We build machine-tending equipment and sell it through dealers, who ask for a six-axis robot arm of our own.
It will load and unload lathes, mills and presses in small workshops.

1. Handle 6 kg, gripper included, at a reach of 1,440 mm from the base axis to the wrist centre. The load's centre may lie 100 mm ahead of the tool face and 80 mm off its axis.
2. Repeat within ±0.1 mm.
3. Every joint reaches 130°/s. The base turns ±150°, the wrist bends ±100°, the tool turns ±300°.
4. Enter machine openings 300 mm wide, up to 400 mm behind the wrist centre.
5. Tool face to ISO 9409-1-63-4-M6. A 40 mm bundle of gripper lines must pass through its middle.
6. Bolt to our stand: four M16 on a 320 mm square.
7. Run from our separate cabinet with six 220 V servo drives. Bring air at 7 bar and eight 24 V signals to the elbow.
8. If power fails, hold the load and keep the joint positions.
9. If one of the three large joints runs away into its end stop, only small, replaceable pieces may be damaged.
10. Indoor use among dust and dry chips: IP50.
11. At most 150 kg, so that a workshop crane can place it.
12. Dealers must reset every joint's zero with hand tools and simple gauges.
13. 400 arms a year, at a works cost of about €6,000 each without cabinet.

We have milling, turning, sheet-metal work, painting and assembly. Regular suppliers do casting of all kinds, forging, extrusion, plastics moulding, gear cutting, heat treatment, grinding, plating and electronics.

---

## What 6 kg at 1,440 mm asks of the joints

The joints are J1 (base) to J6 (tool). J2 stands 165 mm ahead of J1, the lower arm is 570 mm long, and the wrist centre lies 678 mm along and 205 mm above J3. Reach is 165 + 570 + √(678² + 205²) = 1,443 mm.

The tool face is 138 mm beyond the wrist centre. Stretched out, the load's lever about J2 is 570 + 708 + 138 + 100 = 1,516 mm, so it asks 6 × 9.81 × 1.516 = 89 N m. The links add about 310 N m, an estimate still to be tested. J2 must hold about 400 N m. A 410 N m drive leaves little for extra mass far out, and that decides the layout.

## Keeping mass off the shoulder

| Choice | Taken | Rejected | Why |
|---|---|---|---|
| Lower arm | one hollow arm on one side | fork with two arms | a second 6 kg arm adds 6 × 9.81 × 0.285 = 17 N m, more than J2 has left |
| J6 drive | motor in the forearm; belt, mitre and spur gears | hollow strain wave unit on the head | a unit with a 46 mm bore weighs 3.7 kg and puts 3.7 × 9.81 × 1.38 = 50 N m on J2, far more than the gears do |
| J1 drive | motor beside a hollow reducer | motor on the axis | it would block the cable way and force an outside loop |

The reducers contain their main bearings, so the one-sided arm needs no second support.

## Drives, joint by joint

All motors are rated at 3,000 rpm, or 18,000°/s. J1, J4 and J5 are held a little below the speed that this would allow, and J6 well below it.

| Joint | Reduction | Speed, °/s | Holding need, N m | Rated, N m |
|---|---|---|---|---|
| J1 | 18:60 gears, hollow cycloidal; 105 | 163 | none; acceleration only | 390 |
| J2 | cycloidal 121 | 148 | about 400 | 410 |
| J3 | cycloidal 81 | 222 | about 152 | 167 |
| J4 | belt 34:48, strain wave 50; 70.6 | 250 | about 20 | 60 |
| J5 | belt 20:26, strain wave 50; 65 | 270 | about 18 | 25 |
| J6 | belt 16:40, mitres, gears 17:87; 12.8 | 337 | 6 × 9.81 × 0.08 = 4.7 | 7.4 |

At worst the load's centre lies √(238² + 80²) = 251 mm from J5 and asks 6 × 9.81 × 0.251 = 15 N m. The rest is the head. The drives of J2, J3 and J5 are limited in current, since their motors could overload the reducers.

Each motor has a brake. J2's 12 N m brake holds 12 × 121 = 1,452 N m at the joint. J3's has the least in hand for its load: 3.2 × 81 = 259 N m against about 152, or 1.7 times. Absolute encoders with a backup battery keep the positions.

## A forearm that enters a 300 mm opening

The two wrist motors lie crosswise, one behind the other, between belt rooms in the cheeks. With its seat 86 mm from the middle, a 120 mm motor ends 34 mm past it, inside the far wall at 60 mm. A 172 mm motor would run through that wall. Over the covers the forearm is 256 mm wide. The J4 motor, which stands out at the side, begins more than 400 mm behind the wrist centre.

## Play at the tool

The large J6 gear is split. Four springs of 53 N at 35.7 mm press its two rows against opposite pinion flanks with 4 × 53 × 0.0357 = 7.6 N m, just over the rated torque. The mitres stay unsprung and leave about 1 arcmin, or 0.03 mm at 80 mm from the axis. 

J1's gear teeth are each thinned by 0.03 mm. The resulting 0.06 mm of play gives 0.06 / 37.5 / 31.5 × 1,443 = 0.07 mm at full reach if a point is approached from both sides. The reducers' own lost motion comes on top; their makers must state it, and the sum must be worked out before release.

## Stops that give before the castings

At J2 and J3, steel blocks on the lower arm meet aluminium cups. J2's peak torque presses its cup with 1,020 / 0.116 = 8.8 kN. The cup should fold at about 25 kN and absorb 340 J against a runaway's 290 J, and J3's at 14 kN and 125 J against 110 J; these are estimates to be tested.

J1 has a mild steel dog with a 13 × 34 mm blade. Its full plastic moment is 235 × 34 × 13² / 4 = 338 N m. With 29.5 mm from the middle of the contact to the end of the root radius, it bends at 11.4 kN, against 1,150 / 0.132 = 8.7 kN at peak torque. Its surface may yield slightly at that peak. A runaway's 280 J would bend it by 280 / 338 = 0.83 rad, about 47°, if the steel didn't harden. Its tip reaches only 12 mm below the lug's top, so whether it stays caught must be worked out; if not, the lug must be taller.

## Pieces, materials and processes

At 400 a year, sand patterns with cores pay where steel dies for large hollow shapes would not.

| Pieces | Material | Process and what it asks |
|---|---|---|
| Base | cast iron | sand cast, milled; weight is welcome low down |
| Turret, lower arm, elbow, forearm, wrist body, fork covers | A356 | sand cast, machined; draft and 2 mm stock on machined faces |
| Wrist ear, flange housing | 6061-T6 | milled from plate |
| Retainer, tubes, J4 and J5 pulleys, liner, loose ring for the gripper's spigot | 6061-T6 | turned |
| Wrist sleeve | 7075-T6 | turned |
| Tool flange, input shaft, spacer, gear hub | C45 | turned |
| J1 and J6 gears and pinions | 16MnCr5 | hobbed, case hardened, seats ground |
| Stop blocks; J1 dog | C45; S235 | milled |
| Crush cups | 6063-T6 | turned |
| Belt cover, motor tray | 5052-H32 | laser cut; tray bent |
| Guard, its lid, junction cover | DC01 | laser cut; guard and lid bent |
| Connector, motor and nut plates | S235 | laser cut |
| J6 springs; backup board | spring steel; FR4 | coiled; etched |

The lower arm is a closed section 83 mm deep with 7 mm walls at mid-length, thicker at both hubs. Six M12 join it to J2 and six M10 to J3. A pilot centres each end and a diamond pin sets its angle.

Motors, reducers, bearings, seals, belts, mitre gears and connectors are bought from catalogues. Both wrist motors are the same type.

## Lines that survive the turning

The cables make a loose turn under the base deck and rise through a 39 mm tube in J1. About a metre is free to twist. At their 180° per metre, the 167° up to the stop need 167 / 180 = 0.93 m. Two trunks of 14 and 11 mm and an 8 mm air tube go on to the elbow in a sleeve of 31 mm bore. They fill (14² + 11² + 8²) / 31² = 40 % of it.

The wrist motors' leads pass through J4 and lie in a coil inside the forearm, where ±180° needs a full metre. Both free lengths must be measured on the first arm. Gripper lines, which the user adds, hang in a loop from the elbow to the fork and pass through the 46 mm flange bore.

## Assembly and service

1. Fit the J1 reducer with its cable tube, then the centre gear, the turret with its dog, and the J1 motor.
2. Fit the guard, the J2 reducer and motor, and the lower arm.
3. Add the elbow, built with J3 on the bench, then J4 and its belt.
4. Fit the forearm, J5 and the wrist. Wind the sprung ring by one tooth as the head goes on.
5. Fit the wrist motors and belts. Draw in the harness before its clamps, plugs and covers close.

Each joint has gauge-pin holes for its zero. Seven M4 screws free each fork cover, and the wrist motors slide in slots to tighten their belts.

## Check against the brief

| Need | Verdict |
|---|---|
| 6 kg, load offset | to be tested; J2 has about 9 N m spare and J3 about 15, so heavier links would need larger reducers |
| Reach | met, 1,443 mm |
| ±0.1 mm | to be tested; J1 and mitre play and the reducers' lost motion are the risks |
| Speed | met, slowest 148°/s |
| Travel | met: ±165°, ±115°, ±360° |
| 300 mm opening | met by the arm, 256 mm; the gripper lines must be led above or below the forearm, not beside it |
| Tool face | partly missed: the hole pattern is the standard's, but the 46 mm bore leaves no room for its 40 mm centring recess; a ring packed with each arm, 45.9 mm outside, is glued onto the gripper's 40 mm spigot and fits it to the bore. A gripper that passes the whole 40 mm bundle has no room for such a spigot and must centre on the flange's 80 mm rim. Will the buyer accept this? |
| 40 mm passage | met, 46 mm bore |
| Stand | met, four M16 on 320 mm |
| Cabinet, air, signals | met: six 220 V motors, air couplings for 10 bar, ten signals |
| Power failure | met by brakes and battery while belts and battery are sound |
| Runaway | to be tested |
| IP50 | to be tested |
| Mass | met by estimate, 130 kg |
| Dealer service | met with gauge pins and hand tools; J5's pin hole lies behind the right fork cover, whose rim then needs fresh gasket |
| 400 a year, €6,000 | not costed; suppliers' prices and our own hours must be added up before release; sand castings, catalogue drives, shared wrist motors and laser-cut covers serve it |

Still open:

- With flanks of 10 mm and an inner face of 11 mm, the lower arm's elbow end might see 55 MPa against an endurance of about 60 MPa, and a break there would drop the forearm and its load. Both are therefore 15 mm thick 90 mm short of J3. A local peak in them should fall to 55 × 11 / 15 = 40 MPa, which is 60 / 1.5. Stress from bending of the whole section falls less, as its modulus grows only by about a fifth: to 55 / 1.2 = 46 MPa, which is 60 / 1.3. The extra metal weighs about 0.27 kg and takes 0.27 × 9.81 × 0.47 = 1.2 N m of J2's spare 10 N m. The back stays 8 mm thick there, as the cable sleeve lies close to it. Whether flanks, inner face and back all keep below 40 MPa must be worked out before release; if they don't, they must be thickened further, and for a thicker back the sleeve must move to make room. The arm also needs a fatigue test before release.
- J2's motor pilot is milled, so its shaft may lie 0.05 mm off the reducer's axis. The reducer's maker must accept this.
- Replacing a bent J1 dog means lifting off the turret. The buyer must say whether that still counts as replaceable.
- J4 to J6 have no hard stops, and a broken belt separates each from its brake. A loaded tool could then drop onto a hand, so the manual has these belts changed every 6,000 hours of running, about three years of single shifts, and the tool propped before anyone reaches under it. Before release their maker must confirm this life, and that they break only at several times their peak pull, which is highest at J6 with 1.9 / 0.0127 = 150 N. Otherwise wider belts are needed.
- The forearm's right cheek and the fork covers may hold small casting voids. First castings must be cut open.

The model doesn't have a thicker back at the lower arm's elbow end, nor the room for one. It also lacks the loose ring for the gripper's spigot, and the h8 fit that the flange's 80 mm rim needs to centre a gripper.

design.py (build123d, millimetres) builds the pieces and their assembly, and ends with product, the parts list, where each made piece names the folder of its shop programs. Its other words: bodies: what moves as one, the first standing still; joins: how the copies of a body hold; joints: a tree, each at 0 in the pose drawn; couples: gears, screws, belts and cables; cables: drawn only; order: each copy with the way it comes from, and how far; show: about six seconds of the product at work; stands: false if it is held, hung or bolted down; mounted: what a wall, door or bench holds; yearly: how many are made in a year; spec: the ratings, loads, sizes and flows of such a product; drives: what moves each axis; tools: tool points with their payload; tolerances: datums, sizes and fits that matter, by piece. Part 1 of 6:

FILE: design.py
"""Six-axis hollow-wrist robot arm, 6 kg at 1,440 mm. It faces -y, and its left is +x."""
import math
from functools import cache
from typing import NamedTuple

from build123d import *


# ---------------------------------------------------------------- axes
SHOULDER_OUT, SHOULDER_UP = 165, 480  # J2 from J1 and from the floor
ARM_L = 570  # J2 to J3
ELBOW_UP = 205  # J3 to the line of J4
FOREARM_L = 678  # J3 to the wrist centre, along J4
FLANGE_OUT = 138  # wrist centre to the tool face
LEAN, FOLD, BEND = 64.5, 64.5, 14
J1_SWING, J2_BACK, J2_FORWARD, J3_DOWN, J3_UP, J4_SWING, J5_SWING, J6_SWING = 165, 70, 115, 85, 75, 180, 115, 360
OVERRUN = 2  # degrees from the end of a range to its stop

# ---------------------------------------------------------------- shop standards
DRAFT = 1.2
TAPER = math.tan(math.radians(DRAFT))
STOCK = 2  # on cast faces that are machined
LEAD = 0.5  # lead-in chamfer of seats
BREAK = 0.4  # chamfer of the cut edges that a hand meets
SLIP, PRESS = 0.04, 0.04  # on a shaft's diameter
K5, M7, R6 = 0.008, 0.012, 0.037  # how much a bearing's shaft is larger than its bore; how much the seat of a small one and of a drawn cup is smaller than its outer ring
FLOAT = 0.2  # how much deeper than its ring the seat of a bearing is that isn't clamped
COAXIAL = 0.03  # what a cycloidal reducer asks of the H7 pilot of a motor that carries its input gear
MILLED_ZONE, PILOT_M7 = 0.06, 0.018  # the zone that a milled pilot keeps to, and how much under size that of J2 is: it loses in play what it gains in zone
KEYWAYS = {2: (1.2, 1.0), 3: (1.8, 1.4), 4: (2.5, 1.8), 5: (3, 2.3), 6: (3.5, 2.8)}  # DIN 6885: depth in shaft and hub
PITCH = {3: 0.5, 4: 0.7, 5: 0.8, 6: 1, 8: 1.25, 10: 1.5, 12: 1.75, 16: 2}
CLEAR = {3: 3.4, 4: 4.5, 5: 5.5, 6: 6.6, 8: 9, 10: 11, 12: 13.5, 16: 18}
HEAD = {3: 5.5, 4: 7, 5: 8.5, 6: 10, 8: 13, 10: 16, 12: 18, 16: 24}  # ISO 4762
SINK = {3: 6.5, 4: 8, 5: 10, 6: 11, 8: 15, 10: 17, 12: 20, 16: 32}  # counterbores and spot faces
X, Y, Z = Vector(1, 0, 0), Vector(0, 1, 0), Vector(0, 0, 1)
UP = (Align.CENTER, Align.CENTER, Align.MIN)


class Servo(NamedTuple):
    frame: float
    corner: float  # notch in each corner of the body
    flange: float
    body: float
    length: float  # over the encoder cap
    cap: float
    pilot: float
    spigot: float
    circle: float
    screw: int
    shaft: float
    reach: float
    key: tuple  # width, length
    end_screw: int
    rotor: tuple  # diameter, length


SERVO_130 = Servo(130, 23, 12, 162, 210, 86, 110, 5, 145, 8, 22, 55, (6, 36), 6, (78, 70))
SERVO_130_SHORT = SERVO_130._replace(body=128, length=160, reach=50, key=(6, 32))
SERVO_80 = Servo(80, 14, 8, 165, 200, 72, 70, 3, 90, 5, 19, 35, (6, 25), 5, (48, 90))
SERVO_60 = Servo(60, 10, 7, 142, 172, 56, 50, 3, 70, 4, 14, 30, (5, 20), 5, (35, 62))
SERVO_60_SHORT = SERVO_60._replace(body=96, length=120, shaft=11, key=(4, 18), end_screw=4, rotor=(35, 32))


class Cycloid(NamedTuple):
    """A cycloidal reducer, from the seat of its flange toward its output."""
    flange_d: float
    flange: float
    circle: float
    screws: int
    screw: int
    body_d: float
    spigot: float
    body: float
    out_d: float
    out: float
    out_circle: float
    out_screw: int
    out_angles: tuple
    bore: float
    seal_d: float  # O-ring in the output's face, inside the ring of screws
    pin: float  # angle of the dowel that clocks the link, on the ring of screws


RV_J1 = Cycloid(222, 20, 206, 12, 8, 182, 18, 43, 166, 50, 148, 10, tuple(range(15, 360, 30)), 59, 130, 0)  # size 50C
RV_J2 = Cycloid(190, 22, 175, 16, 8, 160, 22, 38, 140, 44, 100, 12, (128, 160, 192, 308, 340, 12), 36, 60, 250)  # size 40E
RV_J3 = Cycloid(145, 18, 133, 16, 6, 122, 16, 28, 105, 34, 70, 10, (108, 144, 180, 288, 324, 0), 32, 45, 54)  # size 20E


class Wave(NamedTuple):
    """A hollow strain wave unit, from the seat of its flange toward its output."""
    flange_d: float
    flange: float
    circle: float
    screws: int
    screw: int
    body_d: float
    behind: float
    out_d: float
    out: float
    out_circle: float
    out_screws: int
    out_screw: int
    in_d: float
    in_end: float
    in_circle: float
    in_screw: int
    bore: float
    pin: tuple  # circle and angle of the dowel that clocks the link


WAVE_J4 = Wave(147, 11, 132, 12, 5, 115, 44, 97, 14, 72, 12, 5, 66, 51, 56, 4, 46, (72, 15))  # size 32, of the large-bore type for hollow wrists
WAVE_J5 = Wave(95, 8, 84, 12, 3, 74, 24, 64, 20, 54, 16, 3, 34, 30, 27.5, 3, 21, (40, 0))  # size 20, of the type with 16 screws in its output


class Buffer(NamedTuple):
    """An aluminium cup. It bears its drive's peak torque; in a runaway it folds down to its screw's head at a steady force, and is replaced."""
    d: float
    height: float
    wall: float


BIG_BUFFER = Buffer(24, 28, 1.5)  # of J2: it starts to fold at 25 kN and takes 340 J, of which a runaway brings 290
SMALL_BUFFER = Buffer(20, 20, 1)  # of J3: 14 kN, 125 J and 110 J
BUFFER_FLOOR, BUFFER_SCREW, BUFFER_IN = 2, 5, 3  # a cup stands so far inside its block's path, which curves in as the cup folds
WRIST_PIN, HUB_PIN, STOP_PIN = (4, 12), (8, 20), (10, 30)  # dowels, half in each piece
M6, F7, PIN_GRIP = 0.01, 0.02, 0.02  # how much a hardened dowel is over its size, and how much a diamond head and the reamer of a hole that holds a dowel are under it
ZERO_PIN, SMALL_ZERO_PIN = 6, 4  # a gauge pin goes through a pair of reamed holes when an axis stands at its zero
WASHERS = {4: (4.3, 12, 1), 5: (5.3, 15, 1.2), 10: (10.5, 20, 2), 12: (13, 24, 2.5), 16: (17, 30, 3)}
TOOTHED = {4: (4.3, 8, 0.5), 5: (5.3, 10, 0.6)}  # DIN 6797 A, pressed flat

# ---------------------------------------------------------------- base
BASE_R, BASE_H, BASE_WALL = 166, 158, 8
BOLT_L = 40  # M16, into the stand
BOLT_SQUARE, FOOT_H, FOOT_OUT, FOOT_FLAT, FOOT_ROOT, RIB_H, RIB_T = 320, 22, 188, 52, 50, 64, 9
SKIRT_R, SKIRT_H = 173, 14
BOX_W, BOX_END, BOX_H, BOX_WALL, BOX_FRAME, BOX_CORNER = 200, 316, 138, 7, 13, 10
BOX_WINDOW = (156, 90)
J1_SEAT, DECK_T = 100, 14
J1_STOP_R, J1_STOP_AT, J1_LUG_TOP = 132, -95, 116  # the dog hangs into the well at this angle, and the lug stands opposite
DOG, DOG_FLANGE, DOG_BLADE, DOG_ROOT, DOG_H, DOG_HOLES = (58, 34), 12, 13, 6.5, 54, 38  # along its path and across it
FOOT_PIN, FOOT_PIN_AT = 8, 176  # holes for the pins that locate the base on its stand
AIR_AT, AIR_L, AIR_BARB = (294, 120), 104, 20  # y, z of the air inlet in the box's left wall; how far it stands out, and its barb in
HARNESS_D, HARNESS_AT, CLAMP_POST = 30, (-37, 118), (5, 20, 8)  # the clamp under the deck, whose lining squeezes lines that pack into 31; thread, length and stud of a clamp's post
TOOL_SOCKET_AT, TOOL_SOCKET_THREAD = (270, 56), (16, 9, 1.5)  # y, z of the socket for the tool's signals in the box's right wall; its thread, with length and pitch
EARTH_AT, EARTH_BOSS = (20, 122), 14  # under the deck

# ---------------------------------------------------------------- turret
RIM_R, RIM_LOW, RIM_TOP, DOME_R, DOME_TOP, TURRET_WALL = 178, 161, 173, 131, 197, 10
J1_FACE = J1_SEAT + RV_J1.out
PILOT = 4  # depth of the pilots that centre links on reducers
HUB_R, GEAR_ROOM_R = 88, 63
J1_MODULE, J1_PINION, J1_WHEEL, J1_GEAR_W = 1.25, 18, 60, 16
J1_OFFSET = J1_MODULE * (J1_PINION + J1_WHEEL) / 2
J1_GEAR_Z = J1_FACE + 4
J1_BEARING, J1_BEARING_Z = (50, 65, 7), J1_GEAR_Z + J1_GEAR_W + 4  # 6810, whose outer ring stands still under its load and slides into its seat
NEEDLE, NEEDLE_Z = (28, 35, 16), 185  # HK2816, which carries the pinion beside its teeth
J1_SLEEVE_D, J1_TUBE_D, J1_TUBE_BORE, J1_TUBE_FLANGE = 54, 44, 39, (62, 4, 53)
PAD_W, PAD_FRONT, PAD_REAR, PAD_TOP, PAD_T, TOWER_D, TOWER_BORE = 140, -32, 117, 255, 15, 52, 38  # seat of the J1 motor
EAR_ROOT, EAR_OUT, EAR_W, EAR_TOP = 160, 188, 88, 182  # pads at both sides of the rim
WEB_RIGHT, WEB_LEFT = -38, 16
WEB = [(-158, 140), (-20, 140), (-20, 216, 30), (-68, 470), (-238, 412)]
WEB_ROOT = 20  # the radius in which the web's rear wall and flanks run into the seat of the J1 motor
CORE_HOLE_D, CORE_HOLE_Z = 30, 330  # in the web's rear wall, behind the J1 motor; round, since the web carries J1's torque as a closed box
FRONT_RIB, RIB_RIGHT = [(-167, 166), (-147, 166), (-207, 370), (-227, 370)], -47  # along the web's front edge on the right
FIN = [(-150, 168), (-174, 168), (-250, 290), (-250, 440), (-200, 440)]
BARREL_R, J2_SEAT, BARREL_LEFT, J2_MOTOR_X, MOTOR_WELL_R = 103, -48, 28, 4, 90
MARK_ANGLE, MARK_W, MARK_R = 17, 44, 133  # the lug for J2's zero gauge, behind upright
TAB_W, TAB, TAB_LOW, J1_ZERO_Z = 16, (172, 192), 147, 152.5  # the tab at the rim's front, for the zero pin of J1
BLOCK, BLOCK_H, BLOCK_HOLES, BLOCK_BOSS = (48, 30), 34, 28, 26  # stop block: along its path, across it
J2_STOP_R, J3_STOP_R, STOP_TURN, LUG_T = 119, 94, 6, 30  # the blocks stand so many degrees off the arm's line
LUG_ROOT, LUG_SPREAD = 6, 30  # the radius at a lug's root, and how many degrees of the barrel it stands on
LEADS_D, LEADS_AT, LEADS_TURN = 16, (88, 74), 40  # the clamp of the J2 motor's leads on the dome
TRUNKS_D, TRUNKS_AT, TRUNKS_TURN = 24, (-97, 6), 20  # the clamp of what goes on to the elbow

# ---------------------------------------------------------------- lower arm: z from J2 to J3, y to the rear
ARM_FACE = J2_SEAT - RV_J2.out
ARM_EDGE, ARM_BACK, ARM_BEVEL = -137, -175, 29
ARM_ROWS = [(90, -53, 98), (180, -34, 106), (280, -24, 107), (380, -22, 103), (480, -32, 91)]  # z, front, rear
ARM_WALLS = [(13, 10, 14, 36), (8, 7.5, 9, 14), (7, 7, 7, 8), (8, 7, 8, 14), (15, 8, 15, 36)]  # at each row: flanks, bevels and back, inner face, radius inside the back
SHOULDER_HUB_R, ELBOW_HUB_R, HUB_RIM, HUB_FLOOR, SCREW_ROOM = 82, 61, -128, -107, 12
HUB_BOW, HUB_WALLS = (14, -14), ((14, 12, 30), (12, 12, 16))  # degrees off the arm's line at which the tube runs into each hub; its flanks, its back and the radius inside that, there
LOW_MOUTH, TOP_MOUTH = (4, 73, 70), (50, -47, 60)  # along the tube from the hub's axis: at the rim, at the arm's back; the radius between rim and slant
HUB_RIB, HUB_RIB_H = (-35, 100, 36), 5  # from the shoulder's well up into the tube, in line with its dowel: from, to, width
BLOCK_SEAT = ARM_FACE + 6
TIE_ROWS, SLEEVE_CLIPS = (135, 315, 495), ((36, 90, 17), (30, 516, 0))  # y and z of the screws that hold the sleeve inside the arm, and how far each clip leans
CLIP_SEAT = 13  # from the arm's back to the pads under those clips
SLEEVE_D, SLEEVE_BORE, LINE_D, LINE_BORE = 36, 31, 18, 14  # the sleeve, which the trunks and the air tube fill to 40 %; the tool line

# ---------------------------------------------------------------- elbow: origin on J3
J3_SEAT = ARM_FACE + RV_J3.out
NECK_LEFT, J3_BARREL_R, J3_NOSE_R, J3_MOTOR_X, J3_WELL_R, ELBOW_WALL = 46, 76, 63, 20, 56, 6
NECK = [(-124, 160), (-124, 52), (-44, 10), (62, 20), (34, 78), (34, 160)]
GUSSET = [(-45, -56), (-126, 16), (-166, 96), (-166, 146), (-110, 146), (-45, 20)]
CROSS_RIB, CROSS_RIB_Z = [(-50, -120), (0, -148), (38, -120)], (60, 68)  # it braces the gusset against the neck
J4_MARK, J4_MARK_R = (17, 16), 92  # a pad on the barrel and one on the forearm's ring stand in line at J4's zero: along the axis, across it
J4_R, J4_FRONT, J4_REAR, J4_SEAT, BELT_COVER_T = 88, -176, 10, -72, 6
JUNCTION_LEFT, JUNCTION = 88, (-102, 36, 80, 152)  # y from, to; z from, to
APRON_Z, APRON = 96, [(-52, -110, 0), (-52, -134, 14), (0, -168, 30), (84, -146, 16), (84, -102, 0), (0, -96, 0)]  # the hollow apron under the J4 barrel
BARREL_EARS = (-81, 41)  # x and z of the belt cover's screws on the right
J3_MARK_W, J3_MARK_T, J3_MARK_R = 18, 18, 104  # the lug for the zero pin of J3
INLET_X, INLET_AT, INLET_W, INLET_D = -78, (-44, 112), 58, SLEEVE_D + 2
INLET_FLANGE, INLET_COLLAR, INLET_HOLES = (54, 4), (SLEEVE_D + 10, 14), 42  # the sleeve's gland
TERMINAL, TERMINAL_AT, TERMINAL_LUG, TERMINAL_SPAN = (68, 30, 16), (0, -39, 102), (12, 3), 80  # the junction block: its size, the middle of its back, its lugs
TOP_PADS, TOP_PAD, TOP_PAD_H = (-110, -24), (70, 44), 95
WING_FRONT, WING_FLOOR, WING_END, WING_H, WING_UP = -40, -32, 170, 86, 8
BELT_PITCH, BELT_W, BELT_LAND, BELT_BACK, GROOVE_D, GROOVE_DEPTH = 5, 9, 0.57, 1.2, 3.2, 2.2  # HTD 5M
PULLEY_W, SHAFT_STEP = 12, 4.5  # a motor pulley bears on its shaft's shoulder
J4_BELT, J5_BELT, J6_BELT = (34, 48, 91), (20, 26, 158), (16, 40, 134)  # teeth of the motor's pulley, the driven one, the belt

# ---------------------------------------------------------------- forearm: origin at the wrist centre
J4_FACE = FOREARM_L + J4_SEAT - WAVE_J4.out
CHEEK_X, NOSE_R, NOSE_X, FORK_X, FORE_WALL, CHEEK_RIM = 108, 63, 83, 60, 5, 5
CHEEK = [(20, 52), (256, 105), (394, 105), (460, 77), (460, 13), (260, 13), (30, -42)]
CHEEK_SCREWS = [(-53, -20), (40, 50), (264, 98), (451, 71), (450, 23), (296, 20), (56, -30)]
FORK_STEP = (72, 92)  # y where the cheeks thicken
BROW = [(220, 108), (186, 48)]  # the sloping face between the cheeks
BEVEL_X, BEVEL_H = 76, 32  # the bevels inside the cheeks, from the step to the brow
SKIRT_X, KEEL = 69, [(110, -18), (260, -26), (482, -50)]
RING_R, RING_FROM, RING_TO, STEM_R, STEM_BORE, STEM_FLOOR, STEM_HOLE = 79, 478, 498, 53, 47, 11, 52
COVER_X, COVER_RIM, COVER_WALL, COVER_LAND = 128, 5, 4, 7
J4_ZERO_R, J5_ZERO_R, J6_ZERO_R = 68, 55, 68  # of the holes for the zero pins
J5_SEAT, J5_BOSSES = -74, ((53, -64), (46, -60))  # radius, x
MOTOR_SEAT_X, BELT_X, WRIST_MOTOR_Z = 86, 110.5, 56
MOTOR_PLATE, MOTOR_PLATE_T, MOTOR_SLOTS, SLOT_L = (92, 60), 4, (78, 30), 4
SUPPORT, SUPPORT_X, SUPPORT_FLOAT = (60, 78, 10), 90, 1.5  # 6812, whose outer ring slides in its seat
TRAY_Z, TRAY_T, TRAY_W, TRAY_ROWS, TRAY_END, TRAY_SCREW_X = 22, 1.5, 112, (208, 410), 446, 44  # the tray closes the motor room, and with it both belt pockets
SHELF_Y, SHELF_Z = 438, 52  # the lip that the tray's rear wall seals against
SEAL_GRIP, SEAL_WALL, SEAL_PRESS = 6, 1.2, 0.3  # the edge seal; its bulb is drawn squeezed to 4 of its 6
GROMMET, GROMMET_LIP = (22, 8, 29.5), 3  # the width of its notch, its thickness, z of the notch's floor
WRIST_LEADS_D, WRIST_LEADS_AT = 14, (462, 48)  # the clamp of the wrist motors' leads, which pack into 14.8: y, z of its seat
FIXTURE_AT = ((204, 44), (424, 44), (424, 76))  # y, z of the holes by which the casting is screwed down for machining

# ---------------------------------------------------------------- wrist: origin at its centre, J6 along -y
HEAD_R, LOBE_R, HEAD_BACK, HEAD_SPLIT, HEAD_FRONT = 60, 25, 68, 93, 120
J6_MODULE, J6_PINION, J6_WHEEL, J6_GEAR_W, J6_GEAR_AT = 1, 17, 87, 10, 81
TRANSFER_X = J6_MODULE * (J6_PINION + J6_WHEEL) / 2
TRANSFER_R, KNUCKLE_R, KNUCKLE_X, KNUCKLE_BORE, KNUCKLE_CIRCLE = 22, 30, 78, 36, 47
EAR_R, EAR_T, EAR_FOOT, EAR_PILOT = 36, 18, 46, 3
EAR_PAD, EAR_PAD_H = 9, 2  # outside the ear's foot
J5_FACE = J5_SEAT + WAVE_J5.out
MITRE_MODULE, MITRE_TEETH, MITRE_BACK, MITRE_BORE = 1.5, 16, 23, 8
SHAFT_BEARING, NOSE_BEARING, ROLLER = (10, 30, 9), (8, 19, 6), (70, 100, 13)  # 6200, 698, crossed roller
TRANSFER_BEARING_AT, INPUT_BEARINGS, SLEEVE_END = 34, (77, 94), 103
FLANGE_D, LINER_D, LINER_BORE, GEAR_CIRCLE = 80, 50, 46, 61
TOOL_CIRCLE = 63  # ISO 9409-1-63-4-M6
HEAD_CIRCLE, HEAD_SCREWS = 110, 8
RETAINER_T, COLLAR_R, COLLAR_H = 5, 49, 11
ROLLER_SUNK, CLAMP_GAP = 2, 0.3  # the retainer's spigot bears on the roller bearing, and its rim stays clear of the housing
FRONT_SEAL, REAR_SEAL, INPUT_SEAL = (80, 92, 7), (50, 62, 7), (14, 26, 7)  # lip seals
BACKLASH, J6_BACKLASH, MITRE_PLAY = 0.03, 0.05, 0.01  # how much thinner than half the pitch a spur tooth of J1 is, one of J6, and a tooth of the lapped mitres
J6_TWIST = 0.045  # how far the springs turn the J6 gear and its ring each way, up to the pinion's flanks
SPRING_D, SPRING_WIRE, SPRING_COILS, SPRING_FREE, SPRING_L = 5, 0.9, 5.5, 13, 10  # 53 N as fitted
SPRINGS, SPRING_R, SPRING_WIND, NOTCH_RELIEF = 4, 35.7, 2.5, 2.4  # together 7.5 N m, over J6's rated torque; the ring is wound up against them by one tooth, less the mesh's play
MITRE_SHIM, NOSE_SHIM = (8.1, 14, 0.5), (13, 18.9, FLOAT)  # DIN 988, chosen at assembly

# ---------------------------------------------------------------- sheet metal, connector, board
GUARD_T, GUARD_TOP, GUARD_SIDE_TOP, GUARD_LEFT, GUARD_FRONT, GUARD_WING, GUARD_RETURN = 2, 392, 282, 124, -48, (60, 62), 28
GUARD_END, LID_WALL, POST_X, POST_ROWS = -54, -74, -174, (-15, 15)
CLIP_BAND, CLIP_LEGS, CLIP_W = 2.3, 1.6, 12  # rubber-lined P-clips
PLATE_T = 4
SOCKET_X, SOCKET, SOCKET_HOLES, SOCKET_CUT = -56, (43, 113, 28), (32, 103), (35, 82)  # heavy-duty connector, size 16B
PACK_X, PACK, PACK_LUG = -6, (38, 58, 20), (14, 10, 2)  # battery box and its lugs
BOARD_X, BOARD, BOARD_HOLES, BOARD_T, STANDOFF = 46, (50, 84), (42, 76), 1.6, 8
BATTERY_PORT, ENCODER_PORT = (10, 28), -26  # the sockets on the board


# ================================================================ helpers
def polar(r, angle):
    return r * math.cos(math.radians(angle)), r * math.sin(math.radians(angle))


def facing(point, out):
    """The plane through a point that looks along out; its x is the next axis after that one."""
    out = Vector(out)
    across = Y if abs(out.X) > 0.9 else Z if abs(out.Y) > 0.9 else X
    return Plane(Vector(point), x_dir=across - out * across.dot(out), z_dir=out)


def ring(centre, axis, circle, angles, start=0):
    """Points on a bolt circle about X, Y or Z, at given angles or so many evenly spaced."""
    angles = [start + 360 * k / angles for k in range(angles)] if isinstance(angles, int) else angles
    return [facing(centre, axis).from_local_coords(polar(circle / 2, a)) for a in angles]


def grid(a, b):
    return [(u * a / 2, v * b / 2) for u, v in ((1, 1), (-1, 1), (-1, -1), (1, -1))]


class Holes(NamedTuple):
    """Holes that start at points and run against out. kind: tapped, plain or reamed; sink: a counterbore's diameter and how far above the points it starts;
    fine: the pitch of a fine thread; onward: how deep the tap drill goes, where it opens a passage; mouth: the chamfer of a hole that stays open."""
    points: list
    out: Vector
    d: float
    depth: float
    kind: str = "plain"
    through: bool = False
    sink: tuple = None
    fine: float = 0
    onward: float = 0
    mouth: float = 0

    def places(self, lift=0):
        return [facing(Vector(p) + self.out * lift, self.out).location for p in self.points]

    @property
    def pitch(self):
        return self.fine or PITCH[self.d]

    @property
    def core(self):
        """The tap drill and its depth."""
        return round(self.d - self.pitch + 0.01, 1), self.onward or self.depth + (0 if self.through else 3 * self.pitch)


def tapped(points, out, m, depth, through=False, sink=None, fine=0):
    return Holes(points, Vector(out), m, depth, "tapped", through, sink, fine)


def grease_port(point, out, length):
    """A passage into a reducer's grease, tapped for a taper plug DIN 906 M8 x 1"""
    return Holes([point], Vector(out), 8, 12, "tapped", fine=1, onward=length)


def cleared(points, out, m, depth, sunk=0):
    return Holes(points, Vector(out), CLEAR[m], depth, "plain", True, (SINK[m], sunk) if sunk else None)


def reamed(points, out, d, depth, through=False):
    return Holes(points, Vector(out), d, depth, "reamed", through)


def dowelled(points, out, pin, slip=0):
    """For one half of a dowel."""
    return reamed(points, out, pin[0] + slip, pin[1] / 2 + 1)


def broken(holes):
    """The same holes, with the edges of their mouths broken."""
    return holes._replace(mouth=BREAK)


def drill(*patterns):
    """Cuts hole patterns; threads stand at their major diameter."""
    tools = []
    for holes in patterns:
        bit = [(0, 0), (holes.d / 2, 0), (holes.d / 2, -holes.depth), (0, -holes.depth)]
        if holes.kind == "tapped" and not holes.through:
            bit[3:] = [(holes.core[0] / 2, -holes.depth), (holes.core[0] / 2, -holes.core[1]), (0, -holes.core[1])]
        if holes.mouth:
            bit[1:2] = [(holes.d / 2 + holes.mouth, 0), (holes.d / 2, -holes.mouth)]
        if holes.sink:
            bit[:1] = [(0, holes.sink[1]), (holes.sink[0] / 2, holes.sink[1]), (holes.sink[0] / 2, 0)]
        tool = spun(bit)
        tools += [tool.moved(place) for place in holes.places()]
    add(tools, mode=Mode.SUBTRACT)


def spun(profile):
    return Solid.revolve(Face(Wire.make_polygon([(r, 0, h) for r, h in profile])), 360, Axis.Z)


class Seat(NamedTuple):
    """A round recess: the middle of its floor, the way it opens, its diameter and height. A fit has a lead-in at the height lead; island is what needn't be cut."""
    floor: tuple
    out: Vector
    d: float
    height: float
    lead: float = 0
    island: float = 0


def recess(*seats):
    tools = []
    for s in seats:
        r = s.d / 2
        wall = [(r, s.lead - LEAD), (r + LEAD, s.lead)] if s.lead else [(r, s.height)]
        if s.lead and s.height > s.lead:
            wall.append((r + LEAD, s.height))
        tools.append(spun([(0, 0), (r, 0), *wall, (0, s.height)]).moved(facing(s.floor, s.out).location))
    add(tools, mode=Mode.SUBTRACT)


def outline(plane, points, radius=0):
    """A polygon on a plane, its corners rounded by radius or by each point's third number."""
    with BuildSketch() as sketch:
        with BuildLine():
            Polyline(*[p[:2] for p in points], close=True)
        make_face()
        for p in points:
            if r := p[2] if len(p) > 2 else radius:
                fillet(sketch.vertices().sort_by_distance((p[0], p[1], 0))[0], r)
    face = sketch.sketch.face()
    return plane * (face if face.normal_at().Z > 0 else -face)


def oblong(plane, u0, u1, v0, v1, radius=0):
    return outline(plane, [(u0, v0), (u1, v0), (u1, v1), (u0, v1)], radius)


def disc(plane, r, at=(0, 0)):
    return plane * Pos(*at) * Face(Wire.make_circle(r))


def inset(face, by):
    return Face(face.outer_wire().offset_2d(-by))


def turn(plane, profile, radius=0, mode=Mode.ADD):
    """Revolves a profile of (radius, height) about the plane's z."""
    revolve(outline(Plane(plane.origin, x_dir=plane.x_dir, z_dir=-plane.y_dir), profile, radius), Axis(plane.origin, plane.z_dir), mode=mode)


def draw(face, low, high, way=X, draft=DRAFT, mode=Mode.ADD):
    """Extrudes a face that lies in the mould's parting to both sides, with draft."""
    face = face if face.normal_at().dot(way) > 0 else -face
    halves = [extrude(side, amount=length, taper=draft, mode=Mode.PRIVATE) for side, length in ((face, high), (-face, -low)) if length]
    add(halves[0] + halves[1:], mode=mode)


def slab(x0, x1, y0, y1, z0, z1, mode=Mode.ADD):
    with Locations(((x0 + x1) / 2, (y0 + y1) / 2, (z0 + z1) / 2)):
        Box(abs(x1 - x0), abs(y1 - y0), abs(z1 - z0), mode=mode)


def sloped(out, pull):
    """The normal of a wall that looks along out and has draft toward pull."""
    return out * math.cos(math.radians(DRAFT)) + pull * math.sin(math.radians(DRAFT))


def blend(builder, radius, above=-math.inf):
    """Fillets the inside corners that the last feature made, if they lie above that height."""
    fillet([e for e in builder.edges(Select.NEW) if e.center().Z > above], radius)


def rounded(face, low, high, radius, way=X, draft=DRAFT):
    """A drafted prism whose end faces have rounded edges, but for one that lies in the parting."""
    with BuildPart() as prism:
        draw(face, low, high, way, draft)
        ends = prism.faces().sort_by(Axis((0, 0, 0), way))
        fillet([e for f, length in ((ends[0], low), (ends[-1], high)) if length for e in f.edges()], radius)
    return prism.part


def belt_span(belt):
    """The distance between the pulleys that gives the belt its length."""
    r1, r2 = (n * BELT_PITCH / (2 * math.pi) for n in belt[:2])
    span = belt[2] * BELT_PITCH / 2
    for _ in range(20):
        a = math.asin((r2 - r1) / span)
        span = (belt[2] * BELT_PITCH - math.pi * (r1 + r2) - 2 * a * (r2 - r1)) / (2 * math.cos(a))
    return span


def stop_frame(centre, angle):
    """A plane across X whose x points outward from a joint, at an angle from +y toward +z."""
    return Plane(centre, x_dir=(0, *polar(1, angle)), z_dir=X)


def gear_outline(plane, module, teeth, play):
    """Involute teeth of 20 degrees, one of them on the plane's x."""
    pitch = module * teeth / 2
    base, tip, root = pitch * math.cos(math.radians(20)), pitch + module, pitch - 1.25 * module
    low = max(base, root)
    edges = []
    for k in range(teeth):
        at = lambda r, side, k=k: Vector(*polar(r, 360 * k / teeth + side * tooth_angle(r, pitch, module, play)))
        for side in (-1, 1):
            edges.append(Edge.make_three_point_arc(at(low, side), at((low + tip) / 2 - 0.1 * module, side), at(tip, side)))
            if low > root:
                edges.append(Edge.make_line(at(root, side), at(low, side)))
        edges.append(Edge.make_three_point_arc(at(tip, -1), at(tip, 0), at(tip, 1)))
        edges.append(Edge.make_three_point_arc(at(root, 1), Vector(*polar(root, 360 * (k + 0.5) / teeth)), at(root, -1, k + 1)))
    face = Face(Wire(edges))
    return plane * (face if face.normal_at().Z > 0 else -face)


def tooth_angle(r, pitch, module, play):
    """Half a tooth's width at radius r, in degrees."""
    base = pitch * math.cos(math.radians(20))
    involute = lambda radius: math.tan(a := math.acos(base / max(radius, base))) - a
    return math.degrees((math.pi * module / 2 - play) / (2 * pitch) + involute(pitch) - involute(r))


def keyway(radius, start, length, width, depth):
    """Cuts the seat of a parallel key into a shaft along z, on +x."""
    with BuildSketch(Plane.YZ.offset(radius - depth), mode=Mode.PRIVATE) as seat:
        with Locations((0, start + length / 2)):
            SlotOverall(length, width, rotation=90)
    extrude(Plane.YZ.offset(radius - depth) * seat.sketch_local, amount=depth + 1, mode=Mode.SUBTRACT)


def lathe(profile, mode=Mode.ADD):
    """Revolves a profile of (diameter, height) about z; a third number chamfers that corner."""
    turn(Plane.XY, contour(profile), mode=mode)


def contour(profile):
    """The same profile as (radius, height), with its chamfers drawn out."""
    corners, points = [Vector(p[0] / 2, p[1]) for p in profile], []
    for k, p in enumerate(profile):
        ends = (corners[k - 1], corners[(k + 1) % len(profile)])
        points += [corners[k] + (end - corners[k]).normalized() * p[2] for end in ends] if len(p) > 2 else [corners[k]]
    return [(p.X, p.Y) for p in points]


def hub_keyway(bore, width, z0, z1):
    slab(0, bore / 2 + KEYWAYS[width][1], -width / 2, width / 2, z0, z1, Mode.SUBTRACT)


def cut_teeth(module, teeth, z0, z1, play=BACKLASH):
    with BuildSketch(Plane.XY.offset(z0), mode=Mode.PRIVATE) as gaps:
        Circle(module * (teeth / 2 + 2))
        add(gear_outline(Plane.XY, module, teeth, play), mode=Mode.SUBTRACT)
    extrude(gaps.sketch, amount=z1 - z0, dir=Z, mode=Mode.SUBTRACT)


def pulley_d(teeth):
    return round(teeth * BELT_PITCH / math.pi - 2 * BELT_LAND, 2)


def cut_grooves(teeth, z0, z1):
    """The grooves of a timing pulley, one of them on +x."""
    with BuildSketch(Plane.XY.offset(z0), mode=Mode.PRIVATE) as grooves:
        with PolarLocations(pulley_d(teeth) / 2, teeth):
            SlotOverall(2 * GROOVE_DEPTH, GROOVE_D)
    extrude(grooves.sketch, amount=z1 - z0, dir=Z, mode=Mode.SUBTRACT)


def aimed(point, z, y):
    """The place at a point whose z and y run the given ways."""
    return Plane(Vector(point), x_dir=Vector(y).cross(Vector(z)), z_dir=Vector(z)).location


def folded(path, t):
    """The section of a sheet that lies to the right of a path in the xy plane, bent with an inside radius of t."""
    points = [Vector(p) for p in path]
    ways = [(b - a).normalized() for a, b in zip(points, points[1:])]
    sides = [w.cross(Z) for w in ways]
    near, far = [path[0]], [tuple(points[0] + sides[0] * t)[:2]]
    for p, a, b in zip(points[1:], sides, sides[1:]):
        left = a.cross(b).Z > 0
        near.append((p.X, p.Y, t if left else 2 * t))
        far.append((*tuple(p + (a + b) * t / (1 + a.dot(b)))[:2], 2 * t if left else t))
    return outline(Plane.XY, [*near, path[-1], tuple(points[-1] + sides[-1] * t)[:2], *far[::-1]])


def clip_reach(d):
    """From a P-clip's screw to the middle of its loop."""
    return Vector(-d / 2 - 8, 0, d / 2 + CLIP_BAND)


def thread(m, start, end, male=False, pitch=None):
    return {"male": male, "d": m, "pitch": pitch or PITCH[m], "from": list(Vector(start)), "to": list(Vector(end))}


def threads(*patterns):
    return [thread(h.d, p, Vector(p) - h.out * h.depth, False, h.pitch) for h in patterns if h.kind == "tapped" for p in h.points]


# ================================================================ base
FEET = [(x, y, FOOT_H - 1) for x, y in grid(BOLT_SQUARE, BOLT_SQUARE)]
FOOT_PINS = grid(2 * FOOT_PIN_AT, 2 * FOOT_PIN_AT)
J1_ENDS = [(Plane((0, 0, 0), x_dir=polar(1, J1_STOP_AT + side * (J1_SWING + OVERRUN)), z_dir=Z), side) for side in (1, -1)]  # where the dog meets the lug
EARTH_Z = J1_SEAT - DECK_T - 1
PLATE_SCREWS = grid(BOX_W - 26, BOX_H - 26) + [(0, BOX_H / 2 - 13), (0, 13 - BOX_H / 2)]
BASE_SEATS = {
    "rim": Seat((0, 0, BASE_H), Z, 2 * BASE_R + 2, STOCK, island=2 * (BASE_R - 2 * BASE_WALL)),
    "reducer seat": Seat((0, 0, J1_SEAT), Z, RV_J1.flange_d + 4, STOCK, island=RV_J1.body_d - 6),
    "reducer bore": Seat((0, 0, J1_SEAT - DECK_T - 1), Z, RV_J1.body_d, DECK_T + 1, DECK_T + 1, RV_J1.body_d - 6)}
BASE_HOLES = {
    "feet": cleared(FEET, Z, 16, FOOT_H, 4),  # M16 on a square
    "air inlet": tapped([(BOX_W / 2 - AIR_AT[1] * TAPER, *AIR_AT)], sloped(X, Z), 10, BOX_WALL + 1, True, fine=1),
    "tool socket": tapped([(TOOL_SOCKET_AT[1] * TAPER - BOX_W / 2, *TOOL_SOCKET_AT)], sloped(-X, Z), TOOL_SOCKET_THREAD[0], BOX_WALL + 2, True, fine=TOOL_SOCKET_THREAD[2]),
    "clamp": tapped([(*HARNESS_AT, J1_SEAT - DECK_T)], -Z, 5, 10),
    "earth": tapped([(*EARTH_AT, EARTH_Z)], -Z, 5, 10, sink=(SINK[10], STOCK + 1)),  # left bare
    "reducer": cleared(ring((0, 0, J1_SEAT), Z, RV_J1.circle, RV_J1.screws), Z, RV_J1.screw, DECK_T),
    "screw seats": cleared(ring((0, 0, J1_SEAT - DECK_T + 1), Z, RV_J1.circle, RV_J1.screws), -Z, RV_J1.screw, 1, 2),
    "plate": tapped([(x, BOX_END, BOX_H / 2 + z) for x, z in PLATE_SCREWS], Y, 5, BOX_FRAME, True),
    "socket": Holes([(SOCKET_X + x, BOX_END, BOX_H / 2 + z) for x, z in grid(*SOCKET_HOLES)], Y, 6, 5),  # room for the tips of its screws
    "pin mouths": broken(Holes([(x, y, 0) for x, y in FOOT_PINS], -Z, FOOT_PIN, 1)),
    "pins": broken(reamed([(x, y, FOOT_H) for x, y in FOOT_PINS], Z, FOOT_PIN, FOOT_H, True)),
    "zero": reamed([(0, J1_ZERO_Z * TAPER - BASE_R - 0.2, J1_ZERO_Z)], -Y, ZERO_PIN, BASE_WALL + 1, True)}


@cache
def base_body():
    """The base's outside as cast, parted at the floor."""
    root = math.sqrt(BASE_R ** 2 - FOOT_ROOT ** 2) - 8
    (a, b), c = (Vector(root, FOOT_ROOT).rotate(Axis.Z, 45), Vector(root, -FOOT_ROOT).rotate(Axis.Z, 45)), FOOT_OUT - FOOT_FLAT
    with BuildPart() as foot:
        add(rounded(outline(Plane.XY, [(b.X, b.Y, 4), (FOOT_OUT, c, 10), (FOOT_OUT, FOOT_OUT, 16), (c, FOOT_OUT, 10), (a.X, a.Y, 4)]), 0, FOOT_H, 2.5, Z))
        for start, end, side in ((b, Vector(FOOT_OUT - 2, c + 4), 1), (a, Vector(c + 4, FOOT_OUT - 2), -1)):
            along = (end - start).normalized()
            middle = Plane(start + Z.cross(along) * side * (RIB_T / 2 + 1.5), x_dir=along, z_dir=along.cross(Z))
            rib = outline(middle, [(0, FOOT_H - 4), ((end - start).length - 6, FOOT_H - 4), ((end - start).length - 6, FOOT_H + 5), (8, RIB_H), (0, RIB_H)])
            with BuildPart(mode=Mode.PRIVATE) as blade:
                extrude(rib, amount=RIB_T / 2, both=True)
                draft(blade.faces().filter_by(Axis(middle.origin, middle.z_dir)), Plane.XY.offset(FOOT_H), DRAFT)
                fillet([e for e in blade.edges().filter_by(GeomType.LINE) if e.length > 40 and e.center().Z > FOOT_H + 10 and abs((e % 0).Z) < 0.9], 3)
            add(blade.part)
    with BuildPart() as base:
        draw(disc(Plane.XY, BASE_R), 0, BASE_H + STOCK, Z)
        add(rounded(oblong(Plane.XY, -BOX_W / 2, BOX_W / 2, 100, BOX_END + STOCK + 3, BOX_CORNER), 0, BOX_H, 4, Z))
        blend(base, 8)
        add(rounded(disc(Plane.XY, SKIRT_R), 0, SKIRT_H, 5, Z))
        with PolarLocations(0, 4):
            add(foot.part)
    return base.part


@cache
def base_rooms():
    """The well above the deck with the lug of J1's stop, and the cable room under it with the connector box."""
    bore, low = BASE_R - BASE_WALL, J1_SEAT - DECK_T
    with BuildPart() as well:
        turn(Plane.XY, [(0, J1_SEAT + STOCK), (bore - 5, J1_SEAT + STOCK, 5), (bore - 3, BASE_H + STOCK + 1), (0, BASE_H + STOCK + 1)])
        faces = [[tuple(end.from_local_coords((r, side * DOG_BLADE / 2)))[:2] for r in (J1_STOP_R - DOG[1] / 2 + 1, BASE_R)] for end, side in J1_ENDS]
        extrude(outline(Plane.XY.offset(J1_SEAT), faces[0] + faces[1][::-1], 2), amount=J1_LUG_TOP - J1_SEAT, mode=Mode.SUBTRACT)
    with BuildPart() as room:
        turn(Plane.XY, [(0, -STOCK - 1), (bore, -STOCK - 1), (bore - 2, low, 5), (RV_J1.body_d / 2 - 3, low), (RV_J1.body_d / 2 - 3, J1_SEAT + STOCK), (0, J1_SEAT + STOCK)])
        with BuildPart(mode=Mode.PRIVATE) as box:
            extrude(oblong(Plane.XZ.offset(-100), BOX_WALL + 2 - BOX_W / 2, BOX_W / 2 - BOX_WALL - 2, BOX_WALL, BOX_H - BOX_WALL, 6), amount=BOX_END - BOX_FRAME - 100, dir=Y)
            with Locations((0, 0, low - 6)):
                Cylinder(BASE_R - 2, BOX_H, align=UP, mode=Mode.SUBTRACT)
        add(box.part)
        with Locations((*EARTH_AT, EARTH_Z - STOCK)):
            Cylinder(EARTH_BOSS / 2, DECK_T, align=UP, mode=Mode.SUBTRACT)
        w, h = BOX_WINDOW
        extrude(oblong(Plane.XZ.offset(BOX_FRAME - BOX_END), -w / 2, w / 2, (BOX_H - h) / 2, (BOX_H + h) / 2, 10), amount=BOX_FRAME + 10, dir=Y)
    return well.part, room.part


def make_base():
    with BuildPart() as base:
        add(base_body())
        add(base_rooms(), mode=Mode.SUBTRACT)
        slab(-BOX_W, BOX_W, BOX_END, BOX_END + 10, -1, BASE_H, Mode.SUBTRACT)
        recess(*BASE_SEATS.values())
        drill(*BASE_HOLES.values())
    return base.part


# ================================================================ turret
J2 = Vector(0, -SHOULDER_OUT, SHOULDER_UP)
J2_LUGS = [(stop_frame(J2, STOP_TURN + 90 - J2_BACK - OVERRUN), -1), (stop_frame(J2, STOP_TURN + 90 + J2_FORWARD + OVERRUN), 1)]
BUFFER_EDGE = BLOCK_SEAT + BLOCK_H - 1  # a buffer meets the top of its block, so that its lug overhangs little
EAR_SCREWS = [(y, (RIM_LOW + EAR_TOP) / 2) for y in (-EAR_W / 2 + 14, 0, EAR_W / 2 - 14)]
PAD_FACED, GUARD_SCREWS = J1_OFFSET - SERVO_130.frame / 2 - 1, (-25, 25)
DOG_SEAT = Plane((*polar(J1_STOP_R, J1_STOP_AT), BASE_H), x_dir=polar(1, J1_STOP_AT), z_dir=-Z)
MARK = stop_frame(J2, 90 - MARK_ANGLE)


def buffer_holes(lugs, r, buffer):
    gap = BLOCK[0] / 2 + buffer.height
    return {f"buffer {side}": tapped([frame.from_local_coords((r - BUFFER_IN, side * gap, BUFFER_EDGE - buffer.d / 2))], sloped(frame.y_dir * -side, -X), BUFFER_SCREW, 9) for frame, side in lugs}


TURRET_SEATS = {
    "hub face": Seat((0, 0, J1_FACE - PILOT), -Z, 2 * HUB_R + 4, STOCK, island=RV_J1.out_d - 2),
    "J1 pilot": Seat((0, 0, J1_FACE), -Z, RV_J1.out_d, PILOT + STOCK, PILOT, 2 * GEAR_ROOM_R - 2),
    "gear bearing": Seat((0, 0, J1_BEARING_Z + J1_BEARING[2] + FLOAT), -Z, J1_BEARING[1], J1_BEARING[2] + 2, J1_BEARING[2] + FLOAT),
    "bearing face": Seat((0, 0, J1_BEARING_Z), -Z, J1_BEARING[1] + 8, 2),
    "bearing relief": Seat((0, 0, J1_BEARING_Z + J1_BEARING[2] + 2), -Z, J1_BEARING[1] - 3, 2),
    "tube bore": Seat((0, 0, DOME_TOP + 2), -Z, J1_TUBE_D, DOME_TOP - J1_BEARING_Z - J1_BEARING[2], DOME_TOP - J1_BEARING_Z - J1_BEARING[2]),
    "J1 motor pilot": Seat((0, J1_OFFSET, PAD_TOP - SERVO_130.spigot - 0.5), Z, SERVO_130.pilot, SERVO_130.spigot + 0.5, SERVO_130.spigot + 0.5),
    "pinion room": Seat((0, J1_OFFSET, NEEDLE_Z + NEEDLE[2]), Z, TOWER_BORE, PAD_TOP - NEEDLE_Z - NEEDLE[2]),
    "needle bearing": Seat((0, J1_OFFSET, NEEDLE_Z), Z, NEEDLE[1] - R6, NEEDLE[2], NEEDLE[2]),
    "journal room": Seat((0, J1_OFFSET, NEEDLE_Z - 2), Z, NEEDLE[0] + 2, 2),
    "pinion way": Seat((0, J1_OFFSET, NEEDLE_Z - 1), -Z, J1_MODULE * (J1_PINION + 2) + 2, NEEDLE_Z - J1_FACE),
    "J2 seat": Seat(J2 + X * J2_SEAT, -X, RV_J2.flange_d + 4, 40, island=RV_J2.body_d - 8),
    "J2 bore": Seat(J2 + X * (J2_SEAT + RV_J2.spigot + 1), -X, RV_J2.body_d, RV_J2.spigot + 1, RV_J2.spigot + 1, SERVO_130.pilot - 8),
    "J2 motor seat": Seat(J2 + X * J2_MOTOR_X, X, 2 * MOTOR_WELL_R - 6, STOCK + 2, island=SERVO_130.pilot - 8),
    "J2 motor pilot": Seat(J2 + X * (J2_SEAT + RV_J2.spigot), X, SERVO_130.pilot - PILOT_M7, J2_MOTOR_X - J2_SEAT - RV_J2.spigot, J2_MOTOR_X - J2_SEAT - RV_J2.spigot, SERVO_130.pilot - 8)}
TURRET_HOLES = {
    "J1 output": tapped(ring((0, 0, J1_FACE), Z, RV_J1.out_circle, RV_J1.out_angles), -Z, RV_J1.out_screw, 22),
    "J1 dowel": dowelled(ring((0, 0, J1_FACE), Z, RV_J1.out_circle, (RV_J1.pin,)), -Z, HUB_PIN, -PIN_GRIP),
    "dog": tapped([DOG_SEAT.from_local_coords((0, v * DOG_HOLES / 2)) for v in (1, -1)], -Z, 10, 21),
    "dog dowel": dowelled([DOG_SEAT.origin], -Z, STOP_PIN, -PIN_GRIP),
    "J1 zero": broken(reamed([(0, -TAB[1], J1_ZERO_Z)], -Y, ZERO_PIN, TAB[1] - TAB[0], True)),
    "J2 zero": broken(reamed([MARK.from_local_coords((J2_STOP_R, 0, J2_SEAT - STOCK))], -X, ZERO_PIN, 36, True)),
    "J1 motor": tapped(ring((0, J1_OFFSET, PAD_TOP), Z, SERVO_130.circle, 4, 45), Z, SERVO_130.screw, PAD_T + 1, True),
    "J2 case": tapped(ring(J2 + X * J2_SEAT, X, RV_J2.circle, RV_J2.screws), -X, RV_J2.screw, 21),
    "J2 motor": tapped(ring(J2 + X * J2_MOTOR_X, X, SERVO_130.circle, 4, 45), X, SERVO_130.screw, 16),
    "right ear": tapped([(-EAR_OUT, y, z) for y, z in EAR_SCREWS], -X, 6, 13),
    "left ear": broken(tapped([(EAR_OUT - 13, y, EAR_TOP) for y, _ in EAR_SCREWS[::2]], Z, 8, 14, sink=(10, 3))),
    "left ear side": broken(tapped([(EAR_OUT, y, (RIM_LOW + EAR_TOP) / 2) for y in (-12, 12)], X, 6, 13)),
    "posts": tapped([(POST_X, y, EAR_TOP) for y in POST_ROWS], Z, 5, 9, sink=(12, 2)),
    "lead clamp": tapped([(*LEADS_AT, DOME_TOP - 4)], Z, 5, 10, sink=(12, 3)),
    "trunk clamp": tapped([(*TRUNKS_AT, DOME_TOP - 4)], Z, 5, TURRET_WALL, True, (12, 3)),
    "J1 grease": grease_port((36, -40, DOME_TOP - 1), Z, DOME_TOP - J1_BEARING_Z + 3),
    "J1 vent": grease_port((PAD_W / 2, J1_OFFSET, PAD_TOP - 8), X, (PAD_W - TOWER_BORE) / 2 + 3),
    "J2 vent": grease_port(J2 + Vector(-12, *polar(BARREL_R, 30)), (0, *polar(1, 30)), BARREL_R - SERVO_130.pilot / 2 + 2),
    "rim": tapped(ring((0, 0, RIM_TOP), Z, 2 * RIM_R - 30, 4, 45), Z, 8, RIM_TOP - RIM_LOW, True)._replace(mouth=2 * BREAK),  # the rim slopes away under them
    "zero gauge": broken(tapped([MARK.from_local_coords((MARK_R - 13, v, J2_SEAT - STOCK)) for v in (-12, 12)], -X, 6, 10)),
    "guard": tapped([(x, PAD_REAR, PAD_TOP - 8) for x in GUARD_SCREWS], Y, 6, 10),
    **buffer_holes(J2_LUGS, J2_STOP_R, BIG_BUFFER)}


def stop_lug(frame, side, barrel_r, r, buffer, thick=LUG_T):
    """The seat of a buffer. Its face runs into the barrel in a radius, and its back spreads out to a blunt heel."""
    near, tip = BLOCK[0] / 2 + buffer.height + (BUFFER_EDGE - buffer.d / 2) * TAPER, r - BUFFER_IN + buffer.d / 2 + 4.5
    sole = barrel_r + 3
    foot, toe = math.degrees(math.asin(near / sole)), math.degrees(3 * LUG_ROOT / sole)
    corners = [(*polar(barrel_r - 9, foot - toe - 3), 0), (*polar(sole, foot - toe), 4), (*polar(sole, foot), LUG_ROOT), (tip, near, 4), (tip - 0.4 * thick, near + thick, 12),
               (*polar(sole, foot + LUG_SPREAD), 4), (*polar(barrel_r - 9, foot + LUG_SPREAD), 0)]
    add(rounded(outline(frame, [(u, side * v, radius) for u, v, radius in corners]), BUFFER_EDGE - buffer.d - 2, 0, 1.5))

@cache
def turret_body():
    """The turret's outside as cast, parted at x = 0."""
    web = rounded(outline(Plane.YZ, WEB, 10), WEB_RIGHT, WEB_LEFT, 6)
    with BuildPart() as turret:
        add(web)
        split(bisect_by=Plane.XY.offset(RIM_LOW + 4), keep=Keep.TOP)
        turn(Plane.XY, [(0, RIM_LOW), (RIM_R, RIM_LOW, 2), (RIM_R, RIM_TOP - 1, 4), (DOME_R - 1, RIM_TOP + 1, 9), (DOME_R - 8, DOME_TOP - 3, 14), (0, DOME_TOP)])
        blend(turret, 8, RIM_TOP - 3)
        turn(Plane.XY, [(0, J1_FACE - PILOT - STOCK), (HUB_R, J1_FACE - PILOT - STOCK), (HUB_R + 1, RIM_LOW), (0, RIM_LOW)])
        add(rounded(disc(Plane.YZ, BARREL_R, (J2.Y, J2.Z)), J2_SEAT - STOCK, BARREL_LEFT, 3))
        blend(turret, 6)
        with BuildPart() as pad:
            add(web)
            split(bisect_by=Plane.XY.offset(RIM_TOP), keep=Keep.TOP)
            add(rounded(oblong(Plane.YZ, PAD_FRONT, PAD_REAR + STOCK + 1, RIM_LOW + 2, PAD_TOP + STOCK + 1, 7), -PAD_W / 2, PAD_W / 2, 3))
            blend(pad, WEB_ROOT, RIM_TOP + 1)
        add(rounded(outline(Plane.YZ, FIN, 6), -10, 4, 3))
        blend(turret, 4)
        for side in (1, -1):
            ear = oblong(Plane.YZ.offset(side * EAR_ROOT), -EAR_W / 2, EAR_W / 2, RIM_LOW + 0.5, EAR_TOP + 0.5, 4)
            draw(ear, *sorted((0, side * (EAR_OUT + STOCK - EAR_ROOT))))
            blend(turret, 3, RIM_TOP - 3)
        add(rounded(oblong(Plane.YZ, -TAB[1], -TAB[0], TAB_LOW, RIM_TOP - 2, 4), -TAB_W / 2, TAB_W / 2, 2.5))
        extrude(oblong(DOG_SEAT.offset(STOCK), -DOG[1] / 2, DOG[1] / 2, -DOG[0] / 2, DOG[0] / 2, 4), amount=BASE_H - STOCK - RIM_TOP)
        add(rounded(oblong(MARK, BARREL_R - 12, MARK_R, -MARK_W / 2, MARK_W / 2, 6), J2_SEAT - STOCK + 0.2, 0, 1))
        for frame, side in J2_LUGS:
            stop_lug(frame, side, BARREL_R, J2_STOP_R, BIG_BUFFER)
        add(rounded(outline(Plane.YZ, FRONT_RIB, 5), RIB_RIGHT, 0, 3))
    return turret.part


@cache
def turret_rooms():
    """The cored hollows: under the dome with the inside of the web, the cable tunnel, and the two wells of the shoulder."""
    low = J1_FACE - PILOT - STOCK - 1
    with BuildPart() as under:
        turn(Plane.XY, [(HUB_R + 1, RIM_LOW), (DOME_R - 11, RIM_LOW), (DOME_R - 18, DOME_TOP - 3 - TURRET_WALL, 7), (HUB_R + 2, DOME_TOP - 3 - TURRET_WALL, 5)])
        extrude(oblong(DOG_SEAT, -DOG[1] / 2, DOG[1] / 2, -DOG[0] / 2, DOG[0] / 2, 4), amount=BASE_H - DOME_TOP, mode=Mode.SUBTRACT)
        hollow = [(-111, RIM_LOW + 2), (-96, RIM_LOW + 2), (-96, DOME_TOP), (-38, DOME_TOP), (-38, 250), (-66, 385), (-140, 362), (-212, 372), (-162, 188), (-111, 188)]
        extrude(outline(Plane.YZ.offset(WEB_RIGHT + TURRET_WALL - 1), hollow, 5), amount=WEB_LEFT - WEB_RIGHT - 2 * TURRET_WALL + 2)
        extrude(disc(Plane.XZ.offset(70), CORE_HOLE_D / 2, ((WEB_RIGHT + WEB_LEFT) / 2, CORE_HOLE_Z)), amount=45, dir=Y)
    with BuildPart() as gears:
        turn(Plane.XY, [(0, low), (GEAR_ROOM_R, low), (GEAR_ROOM_R - 1, J1_BEARING_Z - 1, 3), (0, J1_BEARING_Z - 1)])
    with BuildPart() as tunnel:
        extrude(oblong(Plane.YZ, PAD_FRONT + 8, PAD_REAR - 8, DOME_TOP + 0.5, PAD_TOP - PAD_T, 5), amount=PAD_W / 2 + 10, both=True)
        with Locations((0, J1_OFFSET, RIM_TOP)):
            Cylinder(TOWER_D / 2, PAD_TOP, align=UP, mode=Mode.SUBTRACT)
    with BuildPart() as wells:
        inner, back = SERVO_130.pilot / 2 - 3, J2_SEAT + RV_J2.spigot - 1
        turn(facing(J2, X), [(0, J2_SEAT - STOCK - 1), (RV_J2.body_d / 2 - 3, J2_SEAT - STOCK - 1), (RV_J2.body_d / 2 - 4, back), (inner, back), (inner - 1, 0), (inner, J2_MOTOR_X + STOCK),
                             (MOTOR_WELL_R - 1, J2_MOTOR_X + STOCK, 2), (MOTOR_WELL_R, BARREL_LEFT + 1), (0, BARREL_LEFT + 1)])
    with BuildPart() as slope:  # behind the zero lug
        extrude(outline(Plane(J2, x_dir=MARK.x_dir, z_dir=-MARK.y_dir), [(BARREL_R + 1, 1), (MARK_R + 1, J2_SEAT + 12), (MARK_R + 1, 1)]), amount=MARK_W / 2 + 1, both=True)
    return under.part, gears.part, tunnel.part, wells.part, slope.part


def make_turret():
    with BuildPart() as turret:
        add(turret_body())
        add(turret_rooms(), mode=Mode.SUBTRACT)
        slab(-PAD_W / 2 - 1, PAD_W / 2 + 1, PAD_FACED, J1_OFFSET + PAD_W, PAD_TOP, PAD_TOP + 10, Mode.SUBTRACT)
        slab(-PAD_W, PAD_W, PAD_REAR, PAD_REAR + 10, DOME_TOP, PAD_TOP + 1, Mode.SUBTRACT)
        for side in (1, -1):
            slab(side * EAR_OUT, side * (EAR_OUT + 10), -EAR_W, EAR_W, RIM_LOW - 5, EAR_TOP + 5, Mode.SUBTRACT)
        extrude(oblong(DOG_SEAT, -DOG[1] / 2 - 1, DOG[1] / 2 + 1, -DOG[0] / 2 - 1, DOG[0] / 2 + 1), amount=STOCK + 1, mode=Mode.SUBTRACT)
        recess(*TURRET_SEATS.values())
        drill(*TURRET_HOLES.values())
    return turret.part


# ================================================================ lower arm
def arm_rear(z):
    a, b = next(((a, b) for a, b in zip(ARM_ROWS, ARM_ROWS[1:]) if z <= b[0]), ARM_ROWS[-2:])
    return round(a[2] + (b[2] - a[2]) * (z - a[0]) / (b[0] - a[0]))


J3_ON_ARM = Vector(0, 0, ARM_L)
ARM_BLOCKS = [stop_frame(at + Vector(BLOCK_SEAT, *polar(r, STOP_TURN + angle)), STOP_TURN + angle) for at, r, angle in ((Vector(), J2_STOP_R, 90), (J3_ON_ARM, J3_STOP_R, -90))]
CLIP_PADS = [aimed((ARM_BACK + CLIP_SEAT, y, z), X, (0, *polar(1, 90 - lean))) for y, z, lean in SLEEVE_CLIPS]
ARM_HUBS = ((Vector(), RV_J2, SHOULDER_HUB_R), (J3_ON_ARM, RV_J3, ELBOW_HUB_R))
ARM_SEATS = {name: seat for (at, rv, r), hub in zip(ARM_HUBS, ("J2", "J3")) for name, seat in (
    (hub + " hub face", Seat(at + X * (ARM_FACE + PILOT), X, 2 * r + 2, STOCK + 3, island=rv.out_d - 2)),
    (hub + " pilot", Seat(at + X * ARM_FACE, X, rv.out_d, PILOT + STOCK + 3, PILOT)),
    (hub + " gear room", Seat(at + X * (ARM_FACE - 4), X, rv.bore + 4, 4)))}
ARM_HOLES = {
    **{hub: cleared(ring(at + X * (HUB_FLOOR + 1), X, rv.out_circle, rv.out_angles), -X, rv.out_screw, ARM_FACE - HUB_FLOOR)._replace(sink=(WASHERS[rv.out_screw][1] + 1, HUB_FLOOR + 1 - ARM_BACK))
       for (at, rv, r), hub in zip(ARM_HUBS, ("J2", "J3"))},
    "hub dowels": reamed([p for at, rv, _ in ARM_HUBS for p in ring(at + X * ARM_FACE, X, rv.out_circle, (rv.pin,))], X, HUB_PIN[0] - PIN_GRIP, ARM_FACE - HUB_FLOOR, True),
    "grease": tapped([at + X * (HUB_FLOOR + 1) for at, _, _ in ARM_HUBS], -X, 10, ARM_FACE - HUB_FLOOR - 4, True, (SINK[10], HUB_FLOOR + 1 - ARM_BACK), 1),
    "blocks": tapped([b.from_local_coords((0, v * BLOCK_HOLES / 2)) for b in ARM_BLOCKS for v in (1, -1)], X, 8, BLOCK_BOSS, True),
    "block dowels": dowelled([b.origin for b in ARM_BLOCKS], X, STOP_PIN, -PIN_GRIP),
    "sleeve": cleared([(ARM_BACK, y, z) for y, z, _ in SLEEVE_CLIPS], -X, 5, CLIP_SEAT),
    "ties": tapped([(ARM_BACK, arm_rear(z) - ARM_BEVEL - 16, z) for z in TIE_ROWS], -X, 5, CLIP_SEAT, True)}
ARM_ENDS = [Plane(at, x_dir=X, z_dir=(0, *polar(1, 90 - bow))) for (at, _, _), bow in zip(ARM_HUBS, HUB_BOW)]  # square to the tube, through each hub's axis
